**Servo walking robot for the teaching workshop**

**Who needs it and why**
- A technical school's workshop wants a two-legged walking robot for electronics, programming and mechanics classes.
- Its own staff will build and repair ten a year with bench tools.

**What it must do**
- Walk on level, hard indoor floors in steps of at least 45 mm, on ten driven axes, five to a leg.
- Be able to stop at any point of a step and stay up on one foot, so that a teacher can explain it.
- Show its joints and drives at work, seen from outside.
- Carry only its own supply and control; no payload.

**Limits**
- Standing height at most 360 mm with straight legs; width at most 225 mm.
- Mass at most 1.6 kg, cables included.
- At least 50 minutes of walking on one charge.

**What it must fit**
- Standard-size servos: body 40.6 × 19.8 mm, flange holes 48 × 10 mm, 25-tooth spline. Our stock type stalls at 1.1 N m on 6 V and bears a third of that for long. Stronger ones in the same case may be bought.
- Our balance chargers for two lithium cells in series (7.4 V), at 2 A, with the battery left in the robot.
- Our serial cables, with a 3.5 mm plug.

**Safety and service**
- A stop control at the front cuts power to the legs and leaves the processor running. The legs may then fold.
- A light press must work it before it pushes the free-standing robot over. It must also survive a 50 N slap while the robot is held.
- Power can be disconnected by hand, without tools.
- Any servo can be changed without breaking a permanent joint.

---

## Standing on one foot sets the loads

The robot must hold still in mid step, so it walks statically: it sways over one foot, swings the other leg and sets it down.

I planned for 1.2 kg. The pieces now add up to about 1.40 kg without cables: 0.516 kg of pelvis and 0.443 kg a leg. The loads use that estimate.

- **Hip roll.** The pelvis hangs 39 mm from the standing roll axis. The free leg hangs 118 mm from it, swayed by 12°. That gives 9.81 × (0.516 × 0.039 + 0.443 × 0.118) = 0.71 N m.
- **Hip pitch.** Before the free foot lands, the pelvis's weight lies about 18 mm ahead of the standing axis and the free leg's about 37 mm: 9.81 × (0.516 × 0.018 + 0.443 × 0.037) = 0.25 N m.
- **Knee.** With 1.2 kg above the knee and the shin leaning 27°, 1.2 × 9.81 × 57 mm × sin 27° = 0.30 N m.
- **Ankle pitch.** With the weight 30 mm ahead of the ankle, 1.40 × 9.81 × 0.03 = 0.41 N m for a moment, or for as long as the robot is stopped there.
- **Ankle roll.** With the weight 11 mm inside the axis, 1.40 × 9.81 × 0.011 = 0.15 N m.

| Axis | Needs | Servo: for long / stall |
|---|---|---|
| Hip roll | 0.71 N m | 0.78 / 2.35 N m |
| Ankle pitch | 0.41 N m | 0.78 / 2.35 N m |
| Hip pitch, knee, ankle roll | up to 0.30 N m | 0.36 / 1.1 N m |

The stock servo can't hold a hip roll for long, nor an ankle pitch at its worst point, so those four are stronger ones in the same case. In steady walking the others pass 0.36 N m only briefly.

The shin takes the ankle's metal horn on four M3 screws, 7 mm from the axis. At stall each carries 2.35 / (4 × 0.007) = 84 N and presses the 4 mm arm with 84 / (3 × 4) = 7 MPa. A standing robot tips before its ankle passes 13.7 × 0.068 = 0.93 N m; only a foot that is held draws the full stall torque. The cement between ankle plate and wall must be tried at that.

## Getting the weight over the foot

The roll axes lie 10 mm inside each leg's centre, 78 mm apart. With 225 mm between hip roll and ankle roll, 12° of sway moves the pelvis 225 × sin 12° = 47 mm. With the free leg counted, the centre of mass ends about 11 mm inside the standing ankle's roll axis. The sole's inner edge is 24 mm from that axis, which leaves 13 mm.

The pelvis also tilts 3.5° to raise the free hip against the servos' sag.

## Layout and what lost

| Choice | Taken | Alternative | Why it loses |
|---|---|---|---|
| Knee servo | In the thigh, end to end with the hip pitch servo | In the shin | Hangs a 55 g servo below the knee for the hip to swing |
| Joint support | Horn on one side, ball bearing on the other | Horn alone | 0.7 N m over a 58 mm fork is 12 N; over servo bearings an assumed 10 mm apart it would be 70 N |
| Batteries | In front of the pelvis | Between the legs | At 20° of roll a fork's lower end moves 84 × sin 20° − 26 × (1 − cos 20°) = 27 mm; only 13 mm is free to the middle |
| Structure | Clear cast acrylic | Clear polycarbonate | Tougher, but chars under the laser |

Two servos end to end set the thigh's length. Each flange reaches 37 mm from its shaft, and a 6 mm guide between their posts makes 80 mm. The shin holds no servo and needs only 57 mm. It is an open H of two arms and a cross plate.

## One bore for shaft and idler

Every servo stands on two 27 mm posts on a 6 mm plate; at the ankle pitch, the ankle wall serves as one of the posts. I buy servos whose rear cover has a 5.9 mm boss in line with the shaft. The boss enters a reamed 6 mm hole by 3.6 mm, and a turned spacer fills the other 2.4 mm from behind. An M3 screw clamps spacer and bearing ring to the boss, so no acrylic lies in its grip. The F693ZZ bearing floats 0.4 mm off its arm, because the horn already locates the fork.

Acrylic gets no threads. Screws end in captive nuts, locknuts or bought parts.

## Pieces for ten robots a year

| Pieces | Material | Process | What it asks |
|---|---|---|---|
| 24 kinds of plate | Acrylic 3, 4, 6, 12 mm | Laser; most then drilled or reamed in a jig; annealed | Flat outlines, tabs with 0.1 mm a side for cement |
| Bearing spacers | Aluminium 6061-T6 | Turning | Plain bores, one small nose |
| Battery cases, switch box | PA12 | Nylon powder printing | Openings for the powder |
| Sole pads | Rubber 0.8 mm | Laser, folded | One bend round toe or heel |
| Controller board | FR4 | Etched and soldered | 2 oz copper for the servo current |

Tools for moulding would serve only 20 cases a year. Printing lets the hooks be part of each case.

## A stop that can be slapped

The stop button, a fuse and a pull-out link sit in a box below the beam's right end. Fuse and link are set back 9 mm, so a flat hand meets the button first. The button opens the servo rail's MOSFET and leaves the logic powered.

A 50 N slap acts 25.5 mm below the deck: 1.28 N m. Pulling the link takes up to 25 N at 44.5 mm: 1.11 N m. The beam is solid between the box and the deck's tab, which lies in line with an outer prong. If that prong's 6 × 6 mm tab took the slap alone, it would see 1,275 / 36 = 35 MPa, about half of what cast acrylic bears. The cement must be tried.

The heels reach 60 mm behind the ankles. With 49 mm, 13.7 × 49 / 241 = 2.8 N would tip the robot, too close to the button's 2 N. Heels only 2 mm longer would meet the other leg's ankle wall if one hip rolled inward alone in mid stride: the wall starts 64 mm behind the front ankle, and the pad's fold adds 2.3 mm to the heel. With all the weight on one heel's edge, 37.5 mm behind the rear lug, the 3 mm sole bends under 13.7 × 37.5 = 514 N mm. Beside its window 31 mm of width are left: 514 / (31 × 3² / 6) = 11 MPa, a sixth of what cast acrylic bears. On two feet each heel's edge gives about 1.2 mm, which lets the weight move some 3 mm back.

## Power and leads

Two 3.7 V, 4.2 Ah packs in series feed a 15 A fuse, the link and a 6 V regulator, whose finned sink hangs in open air under the deck. All servos stalled draw 6 × 1.2 + 4 × 2.1 = 15.6 A at 6 V, within the regulator's 20 A. From the battery that is 15.6 × 6 / 0.95 / 7.4 = 13.3 A, within the fuse's 15 A. On a nearly empty battery, below 98.5 W / 15 A = 6.6 V, it would pass the fuse's rating, so the processor's cut after a second over 8 A must be tried there. Walking should take 4 A: 24 W / 0.95 / 7.4 V = 3.4 A from the battery, or 74 minutes.

Charge, balance and serial leads hang in front on unlike plugs. Servo leads climb behind each leg with a free loop at every joint they cross. The longest loop, 140 mm, crosses the hip pitch, where the taut path is about 93 mm by estimate. Ties at the shin and thigh stop slack from running down. The longest lead is cut to 500 mm, so both types of servo are bought with 600 mm leads.

## Building and repairing

1. Cut, drill, ream and anneal the plates; cement each group overnight on a square jig with pins through its bores.
2. Lower each servo with its grommet into the near post's arch. Slide the far post under the other flange and screw it on; in the thigh, both far posts go in as one block with the guide.
3. Screw the regulator under the deck. Join fork, thigh, shin, ankle and foot, then hang the legs on the pelvis.
4. Fit board, switch box, battery cases and end blocks.
5. Route the leads, move every joint to both ends, then draw the ties tight.

A case slides off once its end block is unscrewed, and uncovers the hip roll's horn screws. The hip pitch horns face each other, so those servos need the leg off. So do the hip roll servos, and the right one needs the switch box off too. Leg servo changes also cost new cable ties.

## Check against the brief

| Target | Verdict |
|---|---|
| Ten driven axes | Met |
| Step 45 mm | 53 mm by geometry; walking to be tested |
| Holds on one foot at any point | Long stops: by calculation every axis but the hip roll stays safely within what its servo bears for long. The ankle pitch takes 0.41 N m, too much for a stock servo's 0.36 but not for the stronger one's 0.78. A long stop at the worst point of a step must be tested, for the hip rolls too. Theirs isn't shown yet: cables eat into their spare 0.78 − 0.71 = 0.07 N m, and the 0.78 borrows the stock type's third of stall. Before release that sum needs a weighed, wired leg and the servo maker's own long-term torque. Short stops: sideways margin 13 mm by calculation; fore and aft, and servo sag, to be tested |
| Joints visible | Met, though from the front the battery cases cover part of the hip rolls |
| Height 360 mm | Met: 321 mm, legs straight |
| Width 225 mm | Met: 201 mm over the end screws |
| Mass 1.6 kg | About 1.4 kg plus cables by estimate, over my 1.2 kg plan; to be weighed |
| 50 minutes | 74 minutes by estimate; to be tested |
| Standard servos | Met in size; they must be ordered with the rear boss and 600 mm leads. I have yet to ask whether the school's stock type comes so; without the boss it can't carry the idler |
| Charger and serial cable | Met, if the charger's leads take JST RCY and XH plugs |
| Stop cuts the legs only | Met |
| Light press | Button 2 N; tipping at 13.7 N × 60 / 241 = 3.4 N on two level feet, or 13.7 × 57 / 241 = 3.2 N with the soles' give. Thinner on one foot: as the other lifts, the ankle is 18 mm ahead of the hip, and with the weight under the hip 13.7 × (60 − 18) / 241 = 2.4 N tips it, less the sole's give. That is too close to the button's 2 N, so a lighter button must be chosen, and tested on one foot too |
| 50 N slap | To be tested |
| Disconnect by hand | Met: pull-out link |
| Servo change | Met, with the work named above |
| Own staff, bench tools | Open: drilling, reaming, cementing and screwing are bench work, but laser cutting, turning and powder printing need machines. The school must say which it has and which pieces it would order |

**Weak spots that remain**
- The feet are 30 mm apart, so one hip rolled inward alone meets the other leg at about 7°. The program must roll both together.
- A deep crouch on one leg exceeds the knee's long-term torque. This stays open until the control program limits its depth and time.
- There are no brakes: without power the legs fold.
- Acrylic is brittle, so first walks are on a safety line.

design.py (build123d, millimetres) builds the pieces and their assembly, and ends with product, the parts list, where each made piece names the folder of its shop programs. Its other words: bodies: what moves as one, the first standing still; joins: how the copies of a body hold; joints: a tree, each at 0 in the pose drawn; stops: copies that meet at the end of a range; cables: drawn only; order: each copy with the way it comes from, and how far; show: about six seconds of the product at work; yearly: how many are made in a year; spec: the ratings, loads, sizes and flows of such a product; drives: what moves each axis; balances: it walks, flies, swims or balances. Part 1 of 2:

FILE: design.py
"""A ten-axis walking biped of laser-cut clear acrylic and standard servos. It faces -y; its left leg is at +x."""
import math

from build123d import *


# ---- Skeleton
LEG_X = 49                       # leg centre from the middle
HIP_Y = 14                       # hip pitch axis
HIP_DROP = 72                    # hip roll to hip pitch
THIGH, SHIN = 80, 57
ANKLE_DROP, ROLL_HEIGHT = 23, 24     # ankle pitch to ankle roll, and on to the floor
ROLL_X = -10                     # both roll axes lie inside the leg's centre
RIGHT_THIGH, RIGHT_SHIN, LEFT_THIGH = 23, 6, 7     # forward lean in mid stride; the left shin follows, so that both soles stand
ROLL_RANGE, HIP_RANGE, KNEE_RANGE, ANKLE_RANGE = (-20, 20), (-60, 60), (0, 90), (-45, 45)     # from the straight leg

# ---- Sheet, slots and holes
THIN, SHIN_T, THICK, BLOCK, PAD = 3, 4, 6, 12, 0.8
GAP, PRINT_GAP = 0.1, 0.2        # on each side of a cemented tab, and of a part in a printed panel
LEAD_IN, CORNER, WEB = 0.5, 1.5, 3
M3, M3_SNUG, M3_CLEAR, MOUTH = 3, 3.2, 3.4, 0.3
M2_5, M2_5_CLEAR = 2.5, 2.7

# ---- Captive nuts: the acrylic has no threads, and is only squeezed between a nut and a head
BRIDGE, NUT_WINDOW = 3, (4.8, 5.2)     # acrylic over an M2.5 nut; its window, along and across the screw
SQUARE_NUT, T_BRIDGE, T_DEPTH = (1.8, 5.5), 4, 9     # DIN 562 M3 nut in a T-slot

# ---- Standard servo: origin on its shaft at the bottom, long end toward +x
SERVO_L, SERVO_W, SERVO_H = 40.6, 19.8, 36.6
SERVO_MID = 10                   # the body's middle from the shaft
FLANGE_Z, FLANGE_T, FLANGE_L, FLANGE_W = 26.6, 2.5, 54, 19
FLANGE_PITCH, FLANGE_ROW = 48, 10     # standard servo flange, holes 48 x 10
SPLINE_D, SPLINE_TEETH, SPLINE_Z, SPLINE_TOP = 5.8, 25, 39.9, 42.9     # 25T servo spline
SHAFT_Z, LEAD_Z, GROMMET = 34, 3.6, (3, 6.5, 4)
PIVOT_D, PIVOT_L, PIVOT_THREAD = 5.9, 4, 6.5     # boss of the servo's rear cover, in line with the shaft and tapped M3
FLANGE_HOLE, BUSH_D, BUSH_FLANGE, BUSH_LIP = 4, 3.9, 6, 0.5     # a shoulder washer centres each screw in the flange
HORN_D, HORN_T, METAL_HORN_T, HORN_TOP, HORN_SEAT = 20, 4.4, 3, 46.6, 44.1
HORN_CIRCLE, HORN_SCREW, HORN_PILOT, HORN_CLEAR, HORN_ACCESS = 14, 2.2, 1.7, 2.4, 6
POST_H, POST_W = 27, 20
POST_TAB, ARCH_W, ARCH_H = 14, 8, 17
SERVO_LIFT = POST_H - FLANGE_Z
STACK = SERVO_LIFT + HORN_TOP    # from the plate behind a servo to its horn's face
POST_X = (SERVO_MID - FLANGE_PITCH / 2, SERVO_MID + FLANGE_PITCH / 2)
NEAR_END, FAR_END = POST_X[0] - THICK / 2 - WEB, POST_X[1] + THICK / 2 + 1     # of the plate behind a servo

# ---- Idler
BEARING_D, BEARING_W, BEARING_FLANGE, BEARING_LIP = 8, 4, 9.5, 0.9     # F693ZZ flanged ball bearing
SEAT_D, FLOAT = 8, 0.4           # the seat is reamed H7; the horn locates the fork, and the bearing's flange stands this far off its arm
SPOT_D, SPOT_DEPTH = 10, 1       # sinks the flange into the thick hip arm
PILOT_D = 6                      # reamed H7 through the plate; the servo's pivot boss and the spacer meet in it
SPACER_D, SPACER_BORE, SPACER_EDGE, SPACER_NOSE_D, SPACER_NOSE = 5.95, 3.2, 0.15, 4.5, 0.5
SPACER_SUNK = SERVO_LIFT + THICK - PIVOT_L
SHIN_GAP, WIDE_GAP = 1, 4        # between the plate behind a servo and the idler arm
IDLER_FACES = {"Shin spacer": SHIN_GAP + SHIN_T, "Lug spacer": WIDE_GAP + THIN, "Hip spacer": WIDE_GAP + THICK - SPOT_DEPTH}     # from that plate to the face under the flange
SPACERS = {name: SPACER_SUNK + face + FLOAT + BEARING_LIP - BEARING_W for name, face in IDLER_FACES.items()}
NOSE = 12                        # round every axis

# ---- Leg: x counts outward from the leg's centre
SHIN_HALF = (STACK + THICK + SHIN_GAP) / 2     # inner faces of the shin's arms
PLATE_X = STACK - SHIN_HALF      # the face that the pitch servos' posts stand on
LIMB_W = 26
CROSS_Z, CROSS_W, CROSS_TAB, CROSS_TABS = 26, 24, 5, (-7, 7)
THIGH_EYE, SHIN_EYE, EYE_D, EYE_RIM, EYE_SLIT = (-21, 18), (-5, 18.5), 8, 14, 1.2     # eyes for the leads
SLEEVE_FROM, SLEEVE_L, SLEEVE_D, SLEEVE_WALL = 33, 30, 7.9, 0.7
HIP_HALF = SHIN_HALF + THIN
HIP_W, HIP_PLATE_Z, HIP_CHAMFER, HIP_TAB, HIP_SCREWS = 32, 46, 9, 8, 20
HIP_HORN_Y = -20
HIP_BACK_Y = HIP_HORN_Y + STACK
HIP_IDLER_Y = HIP_BACK_Y + THICK + WIDE_GAP
HIP_LUG_W, HIP_LUG_TAB, HIP_LUG_TABS, HIP_LUG_T, HIP_LUG_FOOT = 32, 7, (-9.5, 9.5), 4, 4     # the horn's lug is the thicker one
HIP_EYE, HIP_EYE_RIM = (-30, 26.5), 15
WALL_Y = -POST_X[0] - THICK / 2  # the face that the ankle roll servo's posts stand on
FOOT_HORN_Y, FOOT_IDLER_Y = WALL_Y - STACK, WALL_Y + THICK + WIDE_GAP
FOOT_W, TOE, HEEL, PAD_W = 68, 68, 60, 18     # the heel keeps a press on the stop button from tipping the robot, and ends short of the other leg's ankle wall in mid stride
FOOT_LUG, FOOT_LUG_SIDE, FOOT_TABS, FOOT_TAB = (-16, 32), 8, (-9, 13), 10
FOOT_LUG_H = ROLL_HEIGHT - PAD - THIN

# ---- Windows that save weight: centre x and y, width, height
POST_WINDOW, GUIDE_WINDOW = (12, 0, 9, 12), (12, 0, 17, 13)
HIP_PLATE_WINDOWS = [(ROLL_X + 1, 12, 17, 40), (10.5, 1, 13, 14)]
HIP_LUG_WINDOW, FOOT_LUG_WINDOW = (0, -14, 18, 10), (11, -12.5, 14, 7)
ANKLE_PLATE_WINDOW, WALL_WINDOW = (17.5, 0, 22, 12), (ROLL_X + 17, -ANKLE_DROP - 1, 18, 11)
SOLE_WINDOW = (7, -6, 37, 48)    # the roll servo's far end dips into it
PAD_WINDOWS = [(side * 15, y, 24, 8) for side in (-1, 1) for y in (PAD_W / 2 - TOE, HEEL - PAD_W / 2)]
BACK_WINDOWS = [(side * (LEG_X + 7), 0, 21, 13) for side in (-1, 1)]
DECK_WINDOWS = [(side * 22, -19.5, 28, 7) for side in (-1, 1)]
BEAM_WINDOWS = [*((side * 19.5, 23.5, 19, 15) for side in (-1, 1)), (61.5, 23.5, 25, 15)]     # the end that carries the switch box is solid
DIVIDER_WINDOW = (-42.5, 21, 12, 27)

# ---- Pelvis: origin midway between the hip roll axes, above the hip pitch axis
HIP_ROLL_X = LEG_X + ROLL_X
DECK_Z, DECK_HALF, DECK_RAIL_Y, PRONG_W, PRONG_TAB, DECK_TAB = 17, 45, -12, 10, 6, 12
DECK_TAB_X = DECK_HALF - DECK_TAB / 2     # the tabs in the beam lead the pull on the link straight into the outer prongs
PRONG_X = (PRONG_W / 2 - DECK_HALF, 0, DECK_HALF - PRONG_W / 2)
BEAM_Y, BEAM_HALF, BEAM_Z = -30, 87, (11, 36)
BEAM_FRONT, BEAM_REAR = BEAM_Y - THICK / 2, BEAM_Y + THICK / 2
END_SCREW_Z, END_Y, END_Z, END_CORNER, END_WINDOW = (18, 30), (-52, -20), (4, 38), 5, (12, 26)
DIVIDER_Y, DIVIDER_TAB_Z, DIVIDER_TAB = -52, 27, 10
TIE_AT, TIE_HOLE, TIE_LUG, TIE_W, TIE_T = (-54, 33.5), 3, 4.5, 1.5, 0.8     # the harness is tied to the divider's nose
CASE_H, CASE_D, CASE_WALL, CASE_Z, CELL_PITCH, SLIDE = 52, 17, 1.1, 29, 6.8, 0.3
SEAM_Z, SEAM_W, SEAM_DEPTH = 4.5, 0.6, 0.3     # along each case's front
CASE_DOUBLER, HOOK_T, HOOK_LIP = 0.7, 1.5, 2
CASE_L = BEAM_HALF - BLOCK / 2 - 2 * SLIDE
CASE_X, CASE_Y = (BEAM_HALF + BLOCK / 2) / 2, BEAM_FRONT - SLIDE - CASE_DOUBLER - CASE_D / 2
PACK_END, PACK_END_Z = 2.4, 13.5     # the moulded end caps stand out so far, above this height
TAPE_X, TAPE_W, TAPE_T, TAPE_TOP, TAPE_LOOP = 48, 32, 0.5, 21.5, 9.5
REGULATOR_SIZE, REGULATOR_Y, REGULATOR_PITCH, REGULATOR_PARTS = (36, 30), -9, 22, 5.5     # under the deck
SINK_BASE, FIN_H, FIN_T, FINS = 1.5, 8, 0.8, 8
STANDOFF_D, STANDOFF_L = 6, 4    # nylon spacers of board and regulator
REGULATOR_Z = DECK_Z - THICK / 2 - STANDOFF_L
BOX_AT, BOX_HALF, BOX_DEPTH, BOX_RECESS = (-66, -48.5, -8.5), (10, 11), 22, 9     # fuse and link are set back, so that a flat hand meets the button first
BOX_WALL, BOX_SKIRT = 2, 1.5
BOX_SCREW_Z, EAR_T, RIB_T, RIB_Y, RIB_Z = (17.5, 29.5), 3, 2.5, -13, (6, 21)
RIB_FOOT = 4                     # the cheeks start this far above the button's centre, clear of the hip's lug at full roll
HEAD_ROOM = (6.2, 2)             # sinks a screw's head below the face of beam or deck, across and deep
BUTTON_D, BUTTON_L, BUTTON_STROKE = 12, 10, 2     # panel switch with an M12 x 0.75 barrel
FUSE_AT, HOLDER_SIZE = (-16, 0), (7, 14)
LINK_AT, LINK_CHEEK = (0, -19), 5.5
XT30_SIZE, XT30_KEY, XT30_SHROUD, XT30_NOSE, XT30_PIN = (5.2, 10.2), 1.6, 0.7, 6, 2     # XT30 connector
XT30_FLANGE, XT30_DEPTH, XT30_GRIP = 2, 6, 10
PACK_SOCKET = (10, 1.5)          # x and z of each pack's socket in the back plate
LUG_PITCH, LUG_L, LUG_W = 5, 3, 2     # solder lugs
POLYFUSE, POLYFUSE_LEG = (3, 7, 8), 2
TAP_Y = HIP_BACK_Y + THICK - XT30_DEPTH - LUG_L / 2     # the lugs of the packs' sockets
CHARGE_TAPS = [side * LUG_PITCH / 2 - PACK_SOCKET[0] for side in (-1, 1)]     # those of the right one: the battery's plus and its middle

# ---- Controller board: origin at its middle, seen from the parts' side, which faces the rear
BOARD_W, BOARD_H, BOARD_T, BOARD_Z, BOARD_CORNER = 120, 44, 1.6, 43, 3
FINGER_W, BOARD_HOLE = 10, 3.2
BOARD_HOLES = [(-23, 17), (-23, -16), (-55, -9), (55, -9)]
BOARD_SLOT = (0, -2, 10, 5)      # for the charge leads: centre, width, height
BOARD_Y = DECK_RAIL_Y + THIN + STANDOFF_L
PIN_PITCH, SOCKET_HOLE, SOCKET_BASE, PLUG_H = 2.54, 1.2, 3.2, 12.7     # KK 254 connector
SOCKET_X, SOCKET_PITCH, SOCKET_Y = 10, 3 * PIN_PITCH, 4
SERVO_SOCKETS = sorted((side * (SOCKET_X + k * SOCKET_PITCH), SOCKET_Y) for side in (-1, 1) for k in range(5))
SERIAL_SOCKET, STOP_SOCKET = (0, 6), (46, -16)     # the first stands on the solder side, behind the gap between the cases
TERMINAL, POLE_PITCH, POLE_HOLE, POLE_Z = (-12, -16.5), 5.08, 1.3, 4     # supply
LEAD_D, WIRE_D, SIGNAL_D, HARNESS_D = 1.5, 2, 1.2, 4
GRIP = 0.04                      # by which a contact is tighter than its pin

# ---- Servo leads: free lengths, alike on both legs
ANKLE_ROLL_LOOP, ANKLE_PITCH_LOOP = 110, 95     # across the ankle pitch, from each ankle servo to the shin's ties
KNEE_LOOP, HIP_LOOP = 75, 140    # from the shin's ties to the thigh's sleeve, and from the sleeve to the hip's eye
HIP_SERVO_LOOP, PLUG_LOOP = 105, 115     # from the hip pitch servo to that eye, and from the eye across the hip roll to a plug
KNEE_RUN, ROLL_RUN, CRIMP = 76, 60, 10     # from the knee servo to the sleeve, from the hip roll servo to its plug, and inside a plug
CABLE_TIE_W, CABLE_TIE_T, CABLE_TIE_HEAD = 2.5, 1, 4.4     # 2.5 mm cable tie
BUNDLE_D, SLEEVE_TIE_AT = 4.6, 52     # over the two ankle leads; from the hip pitch axis


# ================= Features that several plates share
def span(x0, x1, y0, y1, mode=Mode.ADD):
    """A rectangle between two corners, in the open sketch."""
    with Locations(((x0 + x1) / 2, (y0 + y1) / 2)):
        Rectangle(abs(x1 - x0), abs(y1 - y0), mode=mode)


def tab(x, y, heading, width, length):
    """A tab that stands out from (x, y), with a lead-in at its tip."""
    w = width / 2
    with Locations(Location((x, y), heading)):
        Polygon((0, -w), (length - LEAD_IN, -w), (length, LEAD_IN - w), (length, w - LEAD_IN), (length - LEAD_IN, w), (0, w), align=None)


def slots(centres, width, height):
    """Slots for tabs of that size."""
    with Locations(*centres):
        Rectangle(width + 2 * GAP, height + 2 * GAP, mode=Mode.SUBTRACT)


def windows(*openings):
    for x, y, width, height in openings:
        with Locations((x, y)):
            RectangleRounded(width, height, WEB, mode=Mode.SUBTRACT)


def lead_eye(centre, heading):
    """A flat lead is pressed in through the slit, so that a servo is changed with its plug on."""
    with Locations(Location(centre, heading)):
        Circle(EYE_D / 2, mode=Mode.SUBTRACT)
        span(0, EYE_RIM, -EYE_SLIT / 2, EYE_SLIT / 2, Mode.SUBTRACT)


def post_slots(xs, y=0):
    slots([(x, y) for x in xs], THICK, POST_TAB)


def arch(x, heading):
    """Way out for a servo's grommet, lead and plug; its sill lies at x"""
    with Locations(Location((x, 0), heading)):
        span(0, ARCH_H - ARCH_W / 2, -ARCH_W / 2, ARCH_W / 2, Mode.SUBTRACT)
        with Locations((ARCH_H - ARCH_W / 2, 0)):
            Circle(ARCH_W / 2, mode=Mode.SUBTRACT)


def nut_windows(mouths):
    """A window for the nut behind each screw's mouth in a plate's edge: (x, y, the way along x that the edge faces)."""
    length, width = NUT_WINDOW
    for x, y, way in mouths:
        seat, centre = x - way * BRIDGE, x - way * (BRIDGE + length - width / 2)
        span(seat, centre, y - width / 2, y + width / 2, Mode.SUBTRACT)
        with Locations(Location((centre, y), 90 * way)):
            Circle(width / 2, arc_size=180, align=None, mode=Mode.SUBTRACT)


def t_slots(mouths):
    """A slot for an M3 screw, crossed by a snug one for its square nut."""
    high, wide = (size + GAP for size in SQUARE_NUT)
    for x, y, way in mouths:
        span(x, x - way * T_DEPTH, y - M3_SNUG / 2, y + M3_SNUG / 2, Mode.SUBTRACT)
        span(x - way * T_BRIDGE, x - way * (T_BRIDGE + high), y - wide / 2, y + wide / 2, Mode.SUBTRACT)


def lug(left, right, shoulder, base):
    """A lug round the origin, whose flanks run down to a base from left to right."""
    def touch(x, way):
        angle = math.atan2(shoulder, x) + way * math.acos(NOSE / math.hypot(x, shoulder))
        return NOSE * math.cos(angle), NOSE * math.sin(angle)
    Polygon((left, base), (right, base), (right, shoulder), touch(right, 1), touch(left, -1), (left, shoulder), align=None)
    Circle(NOSE)


def horn_holes(x=0, y=0):
    """The four screw holes of a horn on that axis."""
    r = HORN_CIRCLE / 2 * math.sqrt(0.5)
    return [(x + i * r, y + j * r) for i in (-1, 1) for j in (-1, 1)]


def holes(centres, d):
    with Locations(*centres):
        Hole(d / 2)


def sunk_holes(centres):
    with Locations(*[(x, y, THICK / 2) for x, y in centres]):
        CounterBoreHole(M3_CLEAR / 2, HEAD_ROOM[0] / 2, HEAD_ROOM[1])


def horn_face(*axes, clearance=HORN_CLEAR):
    holes(axes, HORN_ACCESS)
    holes([hole for axis in axes for hole in horn_holes(*axis)], clearance)


def chamfered_holes(centres, d, thickness):
    """Bearing seats and pilot holes, with a lead-in on both faces."""
    with Locations(*[Plane((x, y, side * thickness / 2), z_dir=(0, 0, side)) for x, y in centres for side in (-1, 1)]):
        CounterSinkHole(d / 2, d / 2 + MOUTH, thickness, 90)


def edge_holes(mouths):
    """From a plate's edge through to the nut windows."""
    with Locations(*[Plane((x, y, 0), z_dir=(way, 0, 0)) for x, y, way in mouths]):
        Hole(M2_5_CLEAR / 2, BRIDGE)


POST_MOUTHS = [(POST_H, side * FLANGE_ROW / 2, 1) for side in (-1, 1)]
FAR_POST_MOUTHS = [*POST_MOUTHS, (0, 0, -1)]
WALL_MOUTHS = [(PLATE_X - POST_H, side * FLANGE_ROW / 2, -1) for side in (-1, 1)]
HIP_MOUTHS = [(way * HIP_HALF, side * HIP_SCREWS / 2, way) for way in (-1, 1) for side in (-1, 1)]
BEAM_MOUTHS = [(way * BEAM_HALF, z, way) for way in (-1, 1) for z in END_SCREW_Z]
LIMB_AXES = {"thigh": [(0, 0), (THIGH, 0)], "shin": [(0, 0), (SHIN, 0)]}
POST_HOLES = {"thigh": [(POST_X[1], 0), (THIGH - POST_X[1], 0)], "ankle plate": [(POST_X[1], 0)], "ankle wall": [(ROLL_X + POST_X[1], -ANKLE_DROP)],
              "back": [(side * (HIP_ROLL_X + POST_X[1]), 0) for side in (-1, 1)]}
HIP_ARM_HOLES = [(side * HIP_SCREWS / 2, HIP_PLATE_Z) for side in (-1, 1)]
BACK_IDLERS = [(side * HIP_ROLL_X, 0) for side in (-1, 1)]
BOX_HOLES = [(BOX_AT[0], z) for z in BOX_SCREW_Z]
END_HOLES = [(BEAM_Y, z) for z in END_SCREW_Z]
DECK_HOLES = [(0, REGULATOR_Y + side * REGULATOR_PITCH / 2) for side in (-1, 1)]
FRAME_HOLES = [(-x, BOARD_Z + y) for x, y in BOARD_HOLES]


# ================= Leg pieces; every plate lies evenly about z = 0, and turned over it serves the other leg
def make_servo_post():
    """Cemented in at the shaft's end of a servo."""
    with BuildPart() as post:
        with BuildSketch():
            span(0, POST_H, -POST_W / 2, POST_W / 2)
            tab(0, 0, 180, POST_TAB, THICK)
            arch(0, 0)
            nut_windows(POST_MOUTHS)
        extrude(amount=THICK / 2, both=True)
        edge_holes(POST_MOUTHS)
    return post.part


def make_far_post():
    """Slid under the other flange and screwed on once the servo is in, so that the lead has room to enter its arch."""
    with BuildPart() as post:
        with BuildSketch():
            span(0, POST_H, -POST_W / 2, POST_W / 2)
            nut_windows(POST_MOUTHS)
            span(BRIDGE, POST_WINDOW[0], -NUT_WINDOW[1] / 2, NUT_WINDOW[1] / 2, Mode.SUBTRACT)  # the foot's nut
            windows(POST_WINDOW)
        extrude(amount=THICK / 2, both=True)
        edge_holes(FAR_POST_MOUTHS)
    return post.part


def make_thigh_plate():
    """Its ends run on past the posts, to close their slots"""
    with BuildPart() as plate:
        with BuildSketch() as outline:
            span(NEAR_END, THIGH - NEAR_END, -LIMB_W / 2, LIMB_W / 2)
            fillet(outline.vertices(), THICK)
            post_slots([POST_X[0], THIGH - POST_X[0]])
        extrude(amount=THICK / 2, both=True)
        chamfered_holes(LIMB_AXES["thigh"], PILOT_D, THICK)
        holes(POST_HOLES["thigh"], M2_5_CLEAR)
    return plate.part


def make_lead_guide():
    """Cemented between two far posts, it makes the block that ties a thigh's servos into one beam; it carries the leads' sleeve."""
    root, eye = Vector(POST_H - THICK, POST_W / 2 - THICK), Vector(PLATE_X - THIGH_EYE[0], THIGH_EYE[1])
    with BuildPart() as guide:
        with BuildSketch():
            span(0, POST_H, -POST_W / 2, POST_W / 2)
            SlotCenterPoint((root + eye) / 2, eye, THICK)
            with Locations(eye):
                Circle(EYE_RIM / 2)
            lead_eye(eye, 0)
            windows(GUIDE_WINDOW)
        extrude(amount=THICK / 2, both=True)
    return guide.part


def shin_arm_outline():
    with BuildSketch() as outline:
        span(-NOSE, SHIN + NOSE, -LIMB_W / 2, LIMB_W / 2)
        fillet(outline.vertices().group_by(Axis.X)[-1], NOSE)
        fillet(outline.vertices().group_by(Axis.X)[0], CORNER)
        slots([(CROSS_Z, y) for y in CROSS_TABS], SHIN_T, CROSS_TAB)
    return outline.sketch


def make_shin_horn_arm():
    with BuildPart() as arm:
        extrude(shin_arm_outline(), SHIN_T / 2, both=True)
        knee, ankle = LIMB_AXES["shin"]
        horn_face(knee)
        horn_face(ankle, clearance=M3_SNUG)  # for the ankle pitch servo's metal horn
    return arm.part


def make_shin_idler_arm():
    with BuildPart() as arm:
        extrude(shin_arm_outline(), SHIN_T / 2, both=True)
        chamfered_holes(LIMB_AXES["shin"], SEAT_D, SHIN_T)
    return arm.part


def make_shin_cross_plate():
    with BuildPart() as plate:
        with BuildSketch():
            Rectangle(2 * SHIN_HALF, CROSS_W)
            for y in CROSS_TABS:
                tab(SHIN_HALF, y, 0, CROSS_TAB, SHIN_T)
                tab(-SHIN_HALF, y, 180, CROSS_TAB, SHIN_T)
            SlotCenterPoint((SHIN_EYE[0], SHIN_EYE[1] / 2), SHIN_EYE, EYE_RIM)
            lead_eye(SHIN_EYE, 0)
        extrude(amount=SHIN_T / 2, both=True)
    return plate.part


def make_hip_plate():
    with BuildPart() as plate:
        with BuildSketch():
            Rectangle(2 * HIP_HALF, HIP_W)
            tab(HIP_HALF, 0, 0, HIP_TAB, THICK)
            tab(-HIP_HALF, 0, 180, HIP_TAB, THICK)
            span(ROLL_X - HIP_LUG_W / 2, ROLL_X + HIP_LUG_W / 2, HIP_HORN_Y, HIP_IDLER_Y)  # tongue for the roll lugs
            for x in HIP_LUG_TABS:
                tab(ROLL_X + x, HIP_HORN_Y, -90, HIP_LUG_TAB, HIP_LUG_T)
                tab(ROLL_X + x, HIP_IDLER_Y, 90, HIP_LUG_TAB, THIN)
            span(HIP_EYE[0], ROLL_X, 0, HIP_EYE[1] + HIP_EYE_RIM / 2)
            with Locations(HIP_EYE):
                Circle(HIP_EYE_RIM / 2)
            lead_eye(HIP_EYE, 180)
            windows(*HIP_PLATE_WINDOWS)
            t_slots(HIP_MOUTHS)
        extrude(amount=THICK / 2, both=True)
    return plate.part


def hip_arm_outline():
    with BuildSketch() as outline:
        span(-HIP_W / 2, HIP_W / 2, -NOSE, HIP_PLATE_Z + THICK / 2 + WEB)
        chamfer(outline.vertices().group_by(Axis.Y)[0], HIP_CHAMFER)
        fillet(outline.vertices().group_by(Axis.Y)[-1], CORNER)
        slots([(0, HIP_PLATE_Z)], HIP_TAB, THICK)
    return outline.sketch


def make_hip_horn_arm():
    with BuildPart() as arm:
        extrude(hip_arm_outline(), THICK / 2, both=True)
        holes(HIP_ARM_HOLES, M3_CLEAR)
        horn_face((0, 0))
    return arm.part


def make_hip_idler_arm():
    with BuildPart() as arm:
        extrude(hip_arm_outline(), THICK / 2, both=True)
        holes(HIP_ARM_HOLES, M3_CLEAR)
        with Locations((0, 0, THICK / 2)):
            Hole(SPOT_D / 2, SPOT_DEPTH)
        with Locations((0, 0, -SPOT_DEPTH / 2)):
            chamfered_holes([(0, 0)], SEAT_D, THICK - SPOT_DEPTH)
    return arm.part


def make_horn_packer():
    """Centres the thigh in the wider hip fork"""
    with BuildPart() as packer:
        Cylinder(HORN_D / 2 + 1, THIN)
        horn_face((0, 0))
    return packer.part


def hip_lug_outline(*openings):
    plate = HIP_PLATE_Z - HIP_DROP
    with BuildSketch() as outline:
        lug(-HIP_LUG_W / 2, HIP_LUG_W / 2, plate + THICK / 2, plate - THICK / 2 - HIP_LUG_FOOT)
        fillet(outline.vertices().group_by(Axis.Y)[0], CORNER)
        slots([(x, plate) for x in HIP_LUG_TABS], HIP_LUG_TAB, THICK)
        windows(*openings)
    return outline.sketch


def make_hip_horn_lug():
    with BuildPart() as piece:
        extrude(hip_lug_outline(), HIP_LUG_T / 2, both=True)
        horn_face((0, 0), clearance=M3_SNUG)
    return piece.part


def make_hip_idler_lug():
    with BuildPart() as piece:
        extrude(hip_lug_outline(HIP_LUG_WINDOW), THIN / 2, both=True)
        chamfered_holes([(0, 0)], SEAT_D, THIN)
    return piece.part


def make_ankle_plate():
    """Lies behind the ankle pitch servo, on the wall's tab"""
    with BuildPart() as plate:
        with BuildSketch() as outline:
            span(NEAR_END, FAR_END, -POST_W / 2, POST_W / 2)
            fillet(outline.vertices(), WEB)
            post_slots(POST_X[:1])
            windows(ANKLE_PLATE_WINDOW)
        extrude(amount=THICK / 2, both=True)
        chamfered_holes([(0, 0)], PILOT_D, THICK)
        holes(POST_HOLES["ankle plate"], M2_5_CLEAR)
    return plate.part


def make_ankle_wall():
    """Above, the pitch servo's rear post; below, the plate behind the roll servo. The ankle plate is cemented on the tab and on the ledge under it"""
    low, high, ledge = -ANKLE_DROP - POST_W / 2, -ANKLE_DROP + POST_W / 2, -POST_W / 2 - GAP
    with BuildPart() as wall:
        with BuildSketch() as outline:
            Polygon((ROLL_X + NEAR_END, low), (ROLL_X + FAR_END, low), (ROLL_X + FAR_END, high), (PLATE_X + THICK, ledge), (PLATE_X, ledge), (PLATE_X, POST_W / 2),
                    (PLATE_X - POST_H, POST_W / 2), (PLATE_X - POST_H, -POST_W / 2), (ROLL_X + NEAR_END, high), align=None)
            fillet(outline.vertices().group_by(Axis.Y)[0], WEB)
            tab(PLATE_X, 0, 0, POST_TAB, THICK)
            arch(PLATE_X, 180)
            nut_windows(WALL_MOUTHS)
            post_slots([ROLL_X + POST_X[0]], -ANKLE_DROP)
            windows(WALL_WINDOW)
        extrude(amount=THICK / 2, both=True)
        chamfered_holes([(ROLL_X, -ANKLE_DROP)], PILOT_D, THICK)
        holes(POST_HOLES["ankle wall"], M2_5_CLEAR)
        edge_holes(WALL_MOUTHS)
    return wall.part


def foot_lug_outline(*openings):
    with BuildSketch() as outline:
        lug(*FOOT_LUG, FOOT_LUG_SIDE - FOOT_LUG_H, -FOOT_LUG_H)
        for x in FOOT_TABS:
            tab(x, -FOOT_LUG_H, -90, FOOT_TAB, THIN)
        windows(*openings)
    return outline.sketch


def make_foot_horn_lug():
    with BuildPart() as piece:
        extrude(foot_lug_outline(), THIN / 2, both=True)
        horn_face((0, 0))
    return piece.part


def make_foot_idler_lug():
    with BuildPart() as piece:
        extrude(foot_lug_outline(FOOT_LUG_WINDOW), THIN / 2, both=True)
        chamfered_holes([(0, 0)], SEAT_D, THIN)
    return piece.part


def make_sole():
    with BuildPart() as sole:
        with BuildSketch() as outline:
            span(-FOOT_W / 2, FOOT_W / 2, -TOE, HEEL)
            fillet(outline.vertices(), CORNER)
            slots([(ROLL_X + x, y) for x in FOOT_TABS for y in (FOOT_HORN_Y - THIN / 2, FOOT_IDLER_Y + THIN / 2)], FOOT_TAB, THIN)
            windows(SOLE_WINDOW, *PAD_WINDOWS)
        extrude(amount=THIN / 2, both=True)
    return sole.part


def make_sole_pad():
    """A rubber strip, folded round the sole's toe or heel; its free edges lie along x."""
    with BuildPart() as pad:
        with BuildSketch(Plane.YZ):
            SlotCenterToCenter(2 * PAD_W, THIN + 2 * PAD)
            SlotCenterToCenter(2 * PAD_W, THIN, mode=Mode.SUBTRACT)
            span(0, 2 * PAD_W, -THIN, THIN, Mode.SUBTRACT)
        extrude(amount=FOOT_W / 2, both=True)
    return pad.part


def spacer(length):
    """Its foot butts on the servo's pivot boss, inside the plate; its nose bears on a bearing's inner ring only"""
    with BuildPart() as tube:
        with BuildSketch(Plane.XZ) as section:
            span(SPACER_BORE / 2, SPACER_D / 2, 0, length - SPACER_NOSE)
            chamfer(section.vertices().group_by(Axis.X)[-1].sort_by(Axis.Y)[-1], SPACER_EDGE)
            span(SPACER_BORE / 2, SPACER_NOSE_D / 2, 0, length)
        revolve(axis=Axis.Z)
    return tube.part


def make_shin_spacer():
    return spacer(SPACERS["Shin spacer"])


def make_lug_spacer():
    return spacer(SPACERS["Lug spacer"])


def make_hip_spacer():
    return spacer(SPACERS["Hip spacer"])


# ================= Pelvis pieces
def make_back_plate():
    """Lies behind both hip roll servos and holds the packs' sockets"""
    half = HIP_ROLL_X + FAR_END
    with BuildPart() as plate:
        with BuildSketch() as outline:
            Rectangle(2 * half, POST_W)
            fillet(outline.vertices(), WEB)
            span(-HIP_ROLL_X, HIP_ROLL_X, 0, POST_W / 2 + WEB)
            with Locations(*[(x, DECK_Z - WEB) for x in PRONG_X]):
                RectangleRounded(PRONG_TAB + 8, THICK + 4 * WEB, CORNER)
            slots([(x, DECK_Z) for x in PRONG_X], PRONG_TAB, THICK)
            post_slots([side * (HIP_ROLL_X + POST_X[0]) for side in (-1, 1)])
            slots([(side * PACK_SOCKET[0], PACK_SOCKET[1]) for side in (-1, 1)], XT30_SIZE[1], XT30_SIZE[0])
            windows(*BACK_WINDOWS)
        extrude(amount=THICK / 2, both=True)
        chamfered_holes(BACK_IDLERS, PILOT_D, THICK)
        holes(POST_HOLES["back"], M2_5_CLEAR)
    return plate.part


def make_deck():
    """The pelvis cross plate: it ties the beam to the back plate, and the leads rise between its prongs."""
    with BuildPart() as deck:
        with BuildSketch():
            span(-DECK_HALF, DECK_HALF, BEAM_REAR, DECK_RAIL_Y)
            for x in PRONG_X:
                span(x - PRONG_W / 2, x + PRONG_W / 2, DECK_RAIL_Y, HIP_BACK_Y)
                tab(x, HIP_BACK_Y, 90, PRONG_TAB, THICK)
            for side in (-1, 1):
                tab(side * DECK_TAB_X, BEAM_REAR, -90, DECK_TAB, THICK)
            windows(*DECK_WINDOWS)
        extrude(amount=THICK / 2, both=True)
        sunk_holes(DECK_HOLES)
    return deck.part


def make_beam():
    """The battery cases slide onto it from its ends"""
    with BuildPart() as beam:
        with BuildSketch():
            span(-BEAM_HALF, BEAM_HALF, *BEAM_Z)
            slots([(side * DECK_TAB_X, DECK_Z) for side in (-1, 1)], DECK_TAB, THICK)
            slots([(0, DIVIDER_TAB_Z)], BLOCK, DIVIDER_TAB)
            windows(*BEAM_WINDOWS)
            t_slots(BEAM_MOUTHS)
        extrude(amount=THICK / 2, both=True)
        sunk_holes(BOX_HOLES)
    return beam.part


def make_divider():
    with BuildPart() as divider:
        with BuildSketch() as outline:
            span(DIVIDER_Y, BEAM_FRONT, *END_Z)
            fillet(outline.vertices().group_by(Axis.X)[0].sort_by(Axis.Y)[0], WEB)
            SlotCenterPoint((DIVIDER_Y, TIE_AT[1]), TIE_AT, 2 * TIE_LUG)
            tab(BEAM_FRONT, DIVIDER_TAB_Z, 0, DIVIDER_TAB, THICK)
            windows(DIVIDER_WINDOW)
        extrude(amount=BLOCK / 2, both=True)
        holes([TIE_AT], TIE_HOLE)
    return divider.part


def make_end_block():
    with BuildPart() as block:
        with BuildSketch() as outline:
            span(*END_Y, *END_Z)
            fillet(outline.vertices(), END_CORNER)
            windows((CASE_Y, sum(END_Z) / 2, *END_WINDOW))
        extrude(amount=BLOCK / 2, both=True)
        holes(END_HOLES, M3_CLEAR)
    return block.part


def make_board_frame():
    foot = DECK_Z + THICK / 2
    with BuildPart() as frame:
        with BuildSketch():
            span(FRAME_HOLES[-1][0], FRAME_HOLES[-2][0], foot, foot + THICK)
            for x, z in FRAME_HOLES:
                span(x - FINGER_W / 2, x + FINGER_W / 2, foot, z)
                with Locations((x, z)):
                    RectangleRounded(FINGER_W, FINGER_W, BOARD_CORNER)
            for side in (-1, 1):
                tab(side * (PRONG_X[2] - PRONG_W / 2 - GAP - DECK_TAB / 2), foot, -90, DECK_TAB, THICK)  # between the deck's prongs
        extrude(amount=THIN / 2, both=True)
        holes(FRAME_HOLES, M3_CLEAR)
    return frame.part


def two_cells(inset, mode=Mode.ADD):
    """The section of two pouch cells side by side, so far inside the case's skin."""
    with Locations((-CELL_PITCH / 2, 0), (CELL_PITCH / 2, 0)):
        width = CASE_D - CELL_PITCH - 2 * inset
        RectangleRounded(width, CASE_H - 2 * inset, width / 2 - 0.2, mode=mode)


def make_battery_case():
    """A sleeve along x; two hooks behind it clasp the beam."""
    rear = CASE_D / 2
    back = rear + CASE_DOUBLER + THICK + 2 * SLIDE
    with BuildPart() as case:
        with BuildSketch(Plane.YZ):
            two_cells(0)
            two_cells(CASE_WALL, Mode.SUBTRACT)
            span(-rear, SEAM_DEPTH - rear, SEAM_Z - SEAM_W / 2, SEAM_Z + SEAM_W / 2, Mode.SUBTRACT)
            for edge, way in zip(BEAM_Z, (-1, 1)):  # at each edge of the beam, a strip that bears on it and a hook
                span(rear - CASE_WALL / 2, rear + CASE_DOUBLER, edge - CASE_Z - 2 * HOOK_T, edge - CASE_Z + 2 * HOOK_T)
                z = edge - CASE_Z + way * SLIDE
                span(rear, back + HOOK_T, z, z + way * HOOK_T)
                span(back, back + HOOK_T, z, z - way * HOOK_LIP)
        extrude(amount=CASE_L / 2, both=True)
    return case.part


def make_switch_box():
    """Origin at the stop button's centre on its panel's face; the back is open for the wires."""
    _, y, z = BOX_AT
    (w, h), rear = BOX_HALF, BEAM_REAR - y
    under, behind, over = BEAM_Z[0] - z - 2 * SLIDE - HOOK_T, rear + 2 * SLIDE + HOOK_T, BEAM_Z[0] - z + HOOK_LIP     # the way of the case's lower hook
    top, bay, tongue = BEAM_Z[1] - z - HOOK_LIP, FUSE_AT[0] - HOLDER_SIZE[0] / 2 - 2 * BOX_SKIRT, LINK_AT[1] - XT30_SIZE[1] / 2 - 2 * BOX_SKIRT
    with BuildPart() as box:
        with BuildSketch(Plane.YZ):  # the button's housing runs on as an ear behind the beam
            Polygon((0, -h), (BOX_DEPTH, -h), (BOX_DEPTH, RIB_FOOT), (RIB_Y - y, RIB_Z[0] - z), (RIB_Y - y, RIB_Z[1] - z), (rear + EAR_T, top), (rear, top), (rear, over),
                    (behind, over), (behind, under), (rear - THICK, under), (rear - THICK, h), (0, h), align=None)
        extrude(amount=w, both=True)
        with BuildSketch(Plane.YZ):  # hollow between two cheeks
            Polygon((BOX_WALL, BOX_SKIRT - h), (2 * BOX_DEPTH, BOX_SKIRT - h), (2 * BOX_DEPTH, top), (rear + EAR_T, top), (rear + EAR_T, over + BOX_SKIRT), (behind + BOX_SKIRT, over),
                    (behind + BOX_SKIRT, under - BOX_SKIRT), (rear - THICK + BOX_SKIRT, under - BOX_SKIRT), (rear - THICK + BOX_SKIRT, h - BOX_SKIRT), (BOX_WALL, h - BOX_SKIRT), align=None)
        extrude(amount=w - RIB_T, both=True, mode=Mode.SUBTRACT)
        with BuildSketch(Plane.YZ):  # room for the button's nut and lugs
            span(BOX_WALL, BOX_DEPTH, BOX_SKIRT - h, h - BOX_SKIRT)
        extrude(amount=w - BOX_SKIRT, both=True, mode=Mode.SUBTRACT)
        with Locations(*[Plane((0, rear + EAR_T, screw_z - z), z_dir=(0, 1, 0)) for screw_z in BOX_SCREW_Z]):
            Hole(M3_CLEAR / 2, EAR_T)
        with BuildSketch(Plane.XZ.offset(-BOX_RECESS)) as outline:  # the fuse's bay
            span(bay, -w, -h, h)
            fillet(outline.vertices().group_by(Axis.X)[0], WEB)
        extrude(amount=BOX_RECESS - BOX_DEPTH + WEB)
        with BuildSketch(Plane.XZ.offset(-BOX_RECESS - BOX_WALL)):
            span(bay + BOX_SKIRT, -w, BOX_SKIRT - h, h - BOX_SKIRT)
        extrude(amount=-BOX_DEPTH, mode=Mode.SUBTRACT)
        with BuildSketch(Plane.YZ):  # the link's tongue, between two gussets
            Polygon((BOX_RECESS, -h), (BOX_RECESS, tongue), (BOX_RECESS + WEB, tongue), (BOX_DEPTH, -h), align=None)
        extrude(amount=LINK_CHEEK, both=True)
        with BuildSketch(Plane.YZ):
            span(BOX_RECESS + WEB, BOX_DEPTH, tongue, -h)
        extrude(amount=LINK_CHEEK - BOX_SKIRT, both=True, mode=Mode.SUBTRACT)
        with BuildSketch(Plane.XZ):
            Circle(BUTTON_D / 2 + PRINT_GAP)
            for at, size in ((FUSE_AT, HOLDER_SIZE), (LINK_AT, XT30_SIZE)):
                with Locations(at):
                    Rectangle(size[0] + 2 * PRINT_GAP, size[1] + 2 * PRINT_GAP)
        extrude(amount=-BOX_RECESS - WEB, mode=Mode.SUBTRACT)
    return box.part


def socket_pins(x, y, poles):
    return [(x, y + (k - (poles - 1) / 2) * PIN_PITCH) for k in range(poles)]


def make_controller_board():
    with BuildPart() as board:
        with BuildSketch():
            RectangleRounded(BOARD_W, BOARD_H, BOARD_CORNER)
            with Locations(BOARD_SLOT[:2]):
                SlotOverall(*BOARD_SLOT[2:], mode=Mode.SUBTRACT)
        extrude(amount=BOARD_T)
        holes(BOARD_HOLES, BOARD_HOLE)
        holes([pin for at in [*SERVO_SOCKETS, SERIAL_SOCKET] for pin in socket_pins(*at, 3)] + socket_pins(*STOP_SOCKET, 2), SOCKET_HOLE)
        holes([(TERMINAL[0] + side * POLE_PITCH / 2, TERMINAL[1]) for side in (-1, 1)], POLE_HOLE)
    return board.part


# ================= Bought parts
UP, DOWN = (Align.CENTER, Align.CENTER, Align.MIN), (Align.CENTER, Align.CENTER, Align.MAX)


def make_servo_case():
    body = (SERVO_MID - SERVO_L / 2, SERVO_MID + SERVO_L / 2)
    with BuildPart() as case:
        with BuildSketch(Plane.XY):
            with Locations((SERVO_MID, 0)):
                RectangleRounded(SERVO_L, SERVO_W, 1.2)
        extrude(amount=SERVO_H)
        chamfer(case.edges().group_by(Axis.Z)[-1], 0.6)
        for z in (6, 24):  # seams between bottom cover, middle case and gear cover
            with BuildSketch(Plane.XY.offset(z)):
                with Locations((SERVO_MID, 0)):
                    Rectangle(SERVO_L + 1, SERVO_W + 1)
                    RectangleRounded(SERVO_L - 0.4, SERVO_W - 0.4, 1, mode=Mode.SUBTRACT)
            extrude(amount=0.3, mode=Mode.SUBTRACT)
        with BuildSketch(Plane.XY.offset(FLANGE_Z)):
            with Locations((SERVO_MID, 0)):
                RectangleRounded(FLANGE_L, FLANGE_W, CORNER)
                with GridLocations(FLANGE_PITCH, FLANGE_ROW, 2, 2):
                    Circle(FLANGE_HOLE / 2, mode=Mode.SUBTRACT)
        extrude(amount=FLANGE_T)
        with BuildSketch(Plane.XZ):  # flange ribs
            top = FLANGE_Z + FLANGE_T
            Polygon((SERVO_MID - FLANGE_L / 2, top), (SERVO_MID + FLANGE_L / 2, top), (body[1], top + 2), (body[0], top + 2), align=None)
        extrude(amount=0.8, both=True)
        with BuildSketch(Plane.XY.offset(SERVO_H)):  # raised gear cover
            Circle(9)
            span(0, 19, -7.5, 7.5)
        extrude(amount=1.8)
        with Locations((0, 0, SERVO_H)):
            Cylinder(6, SPLINE_Z - SERVO_H - 0.3, align=UP)
        with Locations((0, 0, SHAFT_Z)):
            Cylinder(SPLINE_D / 2 + 0.03, 10, align=UP, mode=Mode.SUBTRACT)
        with Locations((SERVO_MID, 0, 0)), GridLocations(SERVO_L - 6, SERVO_W - 6, 2, 2):  # the four case screws
            Cylinder(2, 1.5, align=UP, mode=Mode.SUBTRACT)
            with Locations((0, 0, 0.4)):
                Cylinder(1.7, 1.1, align=UP)
        with Locations((body[0] - GROMMET[0] / 2, 0, LEAD_Z)):
            Box(*GROMMET)
        Cylinder(PIVOT_D / 2, PIVOT_L, align=DOWN)
        chamfer(case.edges().group_by(Axis.Z)[0], MOUTH)
        with Locations((0, 0, -PIVOT_L)):
            Cylinder(M3 / 2, PIVOT_THREAD, align=UP, mode=Mode.SUBTRACT)
    return case.part


def spline(d):
    """The serration of a servo's shaft, in the open sketch."""
    step = 180 / SPLINE_TEETH
    Polygon(*[Vector(d / 2 - 0.25 * (k % 2), 0).rotate(Axis.Z, k * step) for k in range(2 * SPLINE_TEETH)], align=None)


def make_servo_output():
    with BuildPart() as shaft:
        with Locations((0, 0, SHAFT_Z)):
            Cylinder(SPLINE_D / 2, SPLINE_Z - SHAFT_Z - 0.1, align=UP)
        with BuildSketch(Plane.XY.offset(SPLINE_TOP)):
            spline(SPLINE_D - 0.04)
        extrude(amount=SPLINE_Z - SPLINE_TOP - 0.1)
        with Locations((0, 0, SPLINE_TOP)):
            Hole(M3 / 2, 6.5)
    return shaft.part


def make_servo_horn(thickness, hole):
    with BuildPart() as horn:
        with Locations((0, 0, HORN_TOP)):
            Cylinder(HORN_D / 2, thickness, align=DOWN)
            Cylinder(4.5, HORN_TOP - SPLINE_Z, align=DOWN)
            chamfer(horn.edges().group_by(Axis.Z)[-1], LEAD_IN)
            CounterBoreHole(1.6, 3.1, HORN_TOP - HORN_SEAT)
            holes(horn_holes(), hole)
        with BuildSketch(Plane.XY.offset(SPLINE_Z)):
            spline(SPLINE_D)
        extrude(amount=SPLINE_TOP - SPLINE_Z, mode=Mode.SUBTRACT)
    return horn.part


def make_bearing_outer():
    """The flange stands on z = 0."""
    with BuildPart() as ring:
        with Locations((0, 0, BEARING_LIP)):
            Cylinder(BEARING_D / 2, BEARING_W, align=DOWN)
            Cylinder(BEARING_FLANGE / 2, BEARING_LIP, align=DOWN)
        chamfer(ring.edges().group_by(Axis.Z)[0], 0.15)
        Hole(2.22)
        for z in (BEARING_LIP, BEARING_LIP - BEARING_W):  # the shields lie below the rings' faces
            with Locations((0, 0, z)):
                Cylinder(3.3, 0.5, mode=Mode.SUBTRACT)
    return ring.part


def make_bearing_inner():
    with BuildPart() as ring:
        with Locations((0, 0, BEARING_LIP)):
            Cylinder(2.2, BEARING_W, align=DOWN)
        Hole(M3 / 2)
    return ring.part


def screw(d, length, head_d, head_h, tip, point, drive):
    """A round-headed screw, with a hexagon socket or a cross recess."""
    with BuildPart() as piece:
        with BuildSketch(Plane.XZ):
            with BuildLine():
                Polyline((0.25 * head_d, head_h), (0, head_h), (0, -length), (tip / 2, -length), (d / 2, point - length), (d / 2, 0), (head_d / 2, 0), (head_d / 2, 0.25 * head_h))
                RadiusArc((head_d / 2, 0.25 * head_h), (0.25 * head_d, head_h), -head_d / 2)
            make_face()
        revolve(axis=Axis.Z)
        with BuildSketch(Plane.XY.offset(head_h)):
            if drive == "socket":
                RegularPolygon(d / 3, 6, major_radius=False)
            else:
                Rectangle(0.45 * head_d, d / 5)
                Rectangle(d / 5, 0.45 * head_d)
        extrude(amount=-0.6 * head_h, mode=Mode.SUBTRACT)
    return piece.part


def make_pan_screw(length):
    return screw(M3, length, 5.6, 2.4, 2.3, 0.36, "cross")


def make_button_screw(length):
    return screw(M3, length, 5.7, 1.65, 2.3, 0.36, "socket")


def make_small_screw(length):
    return screw(M2_5, length, 4.7, 1.4, 1.9, 0.3, "socket")


def make_horn_screw(length):
    return screw(HORN_SCREW, length, 4.2, 1.8, 0.4, 1.76, "cross")


def make_locknut():
    with BuildPart() as nut:
        with BuildSketch():
            RegularPolygon(5.5 / 2, 6, major_radius=False)
        extrude(amount=2.4)
        Cylinder(2.6, 4, align=UP)
        Hole(M3 / 2)
    return nut.part


def make_thin_nut():
    with BuildPart() as nut:
        with BuildSketch():
            RegularPolygon(5 / 2, 6, major_radius=False)
        extrude(amount=1.25)
        Hole(M2_5 / 2)
    return nut.part


def make_square_nut():
    with BuildPart() as nut:
        Box(SQUARE_NUT[1], SQUARE_NUT[1], SQUARE_NUT[0], align=UP)
        Hole(M3 / 2)
    return nut.part


def make_flange_bush():
    with BuildPart() as bush:
        Cylinder(BUSH_FLANGE / 2, BUSH_LIP, align=UP)
        Cylinder(BUSH_D / 2, FLANGE_T - 0.2, align=DOWN)
        Hole(1.3)
    return bush.part


def make_standoff():
    with BuildPart() as tube:
        Cylinder(STANDOFF_D / 2, STANDOFF_L, align=UP)
        Hole(M3_SNUG / 2)
    return tube.part


def make_battery_pack():
    """Two cells, wrapped between two moulded end caps. The protection board lies under the cap at +x, where the one lead leaves."""
    with BuildPart() as pack:
        for length, base in ((CASE_L, -CASE_H), (CASE_L + 2 * PACK_END, PACK_END_Z)):
            with BuildSketch(Plane.YZ):
                two_cells(CASE_WALL + SLIDE)
                Rectangle(CELL_PITCH, CASE_H - 10)
                span(-CASE_D, CASE_D, base, CASE_H, Mode.INTERSECT)
            extrude(amount=length / 2, both=True)
    return pack.part

def make_regulator():
    """A board with two threaded bushes, its parts and a finned sink, which hangs in the open air between the hips"""
    width, depth = REGULATOR_SIZE
    with BuildPart() as unit:
        Box(width, depth, BOARD_T, align=DOWN)
        Box(width - 6, depth - 2, REGULATOR_PARTS, align=DOWN)
        with Locations((0, 0, -REGULATOR_PARTS)):
            Box(width, depth, SINK_BASE, align=DOWN)
            with GridLocations((width - FIN_T) / (FINS - 1), 0, FINS, 1):
                Box(FIN_T, depth, SINK_BASE + FIN_H, align=DOWN)
        with GridLocations(0, REGULATOR_PITCH, 1, 2):
            Hole(M3 / 2, REGULATOR_PARTS)
    return unit.part


def make_tape():
    """Stuck down the left case's front and up its back; the loop below pulls the case off the beam. Origin at the case's middle."""
    bottom = -CASE_H / 2 - TAPE_LOOP
    with BuildPart() as tape:
        with BuildSketch(Plane.YZ) as section:
            span(-CASE_D / 2 - TAPE_T, CASE_D / 2 + TAPE_T, bottom - TAPE_T, TAPE_TOP)
            fillet(section.vertices().group_by(Axis.Y)[0], CORNER + TAPE_T)
            with Locations((0, bottom + CASE_H)):
                RectangleRounded(CASE_D, 2 * CASE_H, CORNER, mode=Mode.SUBTRACT)
            span(0, CASE_D, BEAM_Z[0] - CASE_Z - 2 * HOOK_T - PRINT_GAP, CASE_H, Mode.SUBTRACT)
        extrude(amount=TAPE_W / 2, both=True)
    return tape.part


def solder_lugs(depth):
    """Two lugs, side by side along y, behind a part that is so deep."""
    with Locations(*[(0, side * LUG_PITCH / 2, -depth) for side in (-1, 1)]):
        Box(LUG_W, LUG_W, LUG_L, align=DOWN)


def make_button_body():
    with BuildPart() as body:
        Cylinder(7, 4, align=UP)
        fillet(body.edges().group_by(Axis.Z)[-1], 1)
        Cylinder(BUTTON_D / 2, BUTTON_L, align=DOWN)
        solder_lugs(BUTTON_L)
        with Locations((0, 0, -BUTTON_STROKE)):
            Cylinder(3.05, 10, align=UP, mode=Mode.SUBTRACT)
    return body.part


def make_button_plunger():
    with BuildPart() as plunger:
        Cylinder(3, 4 + BUTTON_STROKE, align=UP)
        fillet(plunger.edges().group_by(Axis.Z)[-1], LEAD_IN)
    return plunger.part


def make_button_nut():
    with BuildPart() as nut:
        with BuildSketch():
            RegularPolygon(7, 6, major_radius=False, rotation=30)
        extrude(amount=2)
        Hole(BUTTON_D / 2)
    return nut.part


def fuse_blades(thickness, mode):
    """The blades of a mini blade fuse, ISO 8820-3."""
    with Locations((0, -4.05, CORNER), (0, 4.05, CORNER)):
        Box(thickness, 2.8, 7.5, align=DOWN, mode=mode)


def make_fuse_holder():
    with BuildPart() as holder:
        Box(HOLDER_SIZE[0] + 2, HOLDER_SIZE[1] + 2, CORNER, align=UP)
        Box(*HOLDER_SIZE, BUTTON_L, align=DOWN)
        solder_lugs(BUTTON_L)
        fuse_blades(0.8 - GRIP, Mode.SUBTRACT)
    return holder.part


def make_fuse():
    with BuildPart() as fuse:
        with Locations((0, 0, CORNER)):
            Box(3.8, 10.9, 8.8, align=UP)
        chamfer(fuse.edges().group_by(Axis.Z)[-1], LEAD_IN)
        fuse_blades(0.8, Mode.ADD)
    return fuse.part


def xt30_section(inset):
    """Two chamfers at the minus end key it."""
    with BuildSketch() as section:
        Rectangle(XT30_SIZE[0] - 2 * inset, XT30_SIZE[1] - 2 * inset)
        chamfer(section.vertices().group_by(Axis.Y)[-1], XT30_KEY - inset / 2)
    return section.sketch


def make_xt30(female, panel):
    """Origin on the face where two halves meet. The female's contacts lie in a nose that enters the male's shroud; neither has a bare pin."""
    with BuildPart() as half:
        extrude(xt30_section(0), XT30_FLANGE + XT30_DEPTH if panel else XT30_GRIP, dir=(0, 0, -1))
        if panel:
            Box(XT30_SIZE[0] + 2, XT30_SIZE[1] + 2, XT30_FLANGE, align=DOWN)
            solder_lugs(XT30_FLANGE + XT30_DEPTH)
        if female:
            extrude(xt30_section(XT30_SHROUD + GAP), XT30_NOSE, dir=(0, 0, 1))
            with GridLocations(0, LUG_PITCH, 1, 2):
                Cylinder((XT30_PIN - GRIP) / 2, XT30_NOSE, align=UP, mode=Mode.SUBTRACT)
        else:
            extrude(xt30_section(XT30_SHROUD), XT30_NOSE + GAP, dir=(0, 0, -1), mode=Mode.SUBTRACT)
            with Locations((0, 0, -1)), GridLocations(0, LUG_PITCH, 1, 2):
                Cylinder(XT30_PIN / 2, XT30_NOSE, align=DOWN)
    return half.part


def make_charge_fuse():
    with BuildPart() as fuse:
        with Locations((0, 1 - POLYFUSE[1] / 2, POLYFUSE_LEG)):
            Box(*POLYFUSE, align=UP)
        fillet(fuse.edges().filter_by(Axis.X), 0.5)
        Box(LUG_W, LUG_W, POLYFUSE_LEG, align=UP)
    return fuse.part


def make_socket(poles):
    """Pins along y, and the ramp that keys and locks the plug."""
    with BuildPart() as socket:
        Box(5.8, poles * PIN_PITCH, SOCKET_BASE, align=UP)
        with Locations((2.4, 0, 0)):
            Box(1, (poles - 1) * PIN_PITCH, 11.7, align=UP)
        with Locations((0, 0, -3.4)), GridLocations(0, PIN_PITCH, 1, poles):
            Cylinder(0.4, 14, align=UP)
    return socket.part


def make_plug(poles):
    with BuildPart() as plug:
        with Locations((-0.5, 0, 0)):
            Box(4.6, poles * PIN_PITCH + 0.2, PLUG_H, align=UP)
        with Locations((2.2, 0, 0)), GridLocations(0, poles * PIN_PITCH - 1, 1, 2):  # keys on both sides of the ramp
            Box(0.8, 1.2, 7, align=UP)
        with GridLocations(0, PIN_PITCH, 1, poles):
            Cylinder(0.4 - GRIP / 2, 9, align=UP, mode=Mode.SUBTRACT)
    return plug.part


def make_terminal():
    """Two screw clamps; the wires enter from -y."""
    with BuildPart() as block:
        with Locations((0, 0.3, 0)):
            Box(2 * POLE_PITCH, 9.8, 13.8, align=UP)
        chamfer(block.edges().filter_by(Axis.X).group_by(Axis.Z)[-1], 4, 1.8)
        with GridLocations(POLE_PITCH, 0, 2, 1):
            Cylinder(0.5, 3.5, align=DOWN)
            with Locations((0, 0, 13.8)):
                Hole(1.7, 2)
            with Locations((0, -4.6, POLE_Z)):
                Box(3, 6, 3.4, mode=Mode.SUBTRACT)
    return block.part


def make_lead_sleeve():
    with BuildPart() as sleeve:
        with BuildSketch():
            Circle(SLEEVE_D / 2)
            Circle(SLEEVE_D / 2 - SLEEVE_WALL, mode=Mode.SUBTRACT)
            span(-SLEEVE_D, 0, -PRINT_GAP, PRINT_GAP, Mode.SUBTRACT)  # split, in line with the eye's slit
        extrude(amount=SLEEVE_L)
    return sleeve.part


def make_cable_tie(d):
    """Drawn tight round that diameter, with its tail cut off"""
    with BuildPart() as tie:
        Cylinder(d / 2 + CABLE_TIE_T, CABLE_TIE_W)
        with Locations(((d + CABLE_TIE_HEAD) / 2, 0)):
            Box(CABLE_TIE_HEAD, CABLE_TIE_HEAD, CABLE_TIE_HEAD)
        Hole(d / 2)
    return tie.part


def make_harness_plug(width, depth, poles):
    """A keyed plug with sunk contacts, behind a boot; its lead enters at the origin."""
    with BuildPart() as plug:
        Cone(HARNESS_D / 2 + 0.3, depth / 2, 6, align=UP)
        with BuildSketch(Plane.XY.offset(6)):
            RectangleRounded(width, depth, 1)
            with Locations((0, depth / 2)):  # key
                Rectangle(1, 1.6)
        extrude(amount=12)
        with Locations((0, 0, 18)), GridLocations(2.5, 0, poles, 1):
            Box(1.2, 1.2, 8, mode=Mode.SUBTRACT)
    return plug.part


def make_serial_jack():
    """A line socket for a 3.5 mm plug; its lead enters at the origin."""
    with BuildPart() as jack:
        Cone(HARNESS_D / 2 + 0.3, 4, 6, align=UP)
        with Locations((0, 0, 6)):
            Cylinder(4, 16, align=UP)
        with Locations((0, 0, 22)):
            Hole(1.8, 14)
    return jack.part


def make_twist_tie():
    """Runs through the divider's nose and over the three leads that lie on it; origin on the divider's top."""
    w, low, high = BLOCK / 2, TIE_AT[1] - END_Z[1] + 1.3, 1.9 * HARNESS_D
    loop = [(-w, low), (w, low), (w, 0), (HARNESS_D / 2, high), (-HARNESS_D / 2, high), (-w, 0)]
    with BuildPart() as tie:
        with BuildSketch():
            Polygon(*loop, align=None)
            offset(amount=TIE_T)
            with Locations((0, high)):
                for angle in (20, 160):
                    Rectangle(10, 2.5, rotation=angle, align=(Align.MIN, Align.CENTER))
            Polygon(*loop, align=None, mode=Mode.SUBTRACT)
        extrude(amount=TIE_W / 2, both=True)
    return tie.part


# ================= Pose
def sin(degrees):
    return math.sin(math.radians(degrees))


def cos(degrees):
    return math.cos(math.radians(degrees))


LEG_DROP = THIGH * cos(RIGHT_THIGH) + SHIN * cos(RIGHT_SHIN)
LEFT_SHIN = -math.degrees(math.acos((LEG_DROP - THIGH * cos(LEFT_THIGH)) / SHIN))
HIP_Z = ROLL_HEIGHT + ANKLE_DROP + LEG_DROP
LEGS = {"left": (1, LEFT_THIGH, LEFT_SHIN), "right": (-1, RIGHT_THIGH, RIGHT_SHIN)}
X, Y, Z = Vector(1, 0, 0), Vector(0, 1, 0), Vector(0, 0, 1)
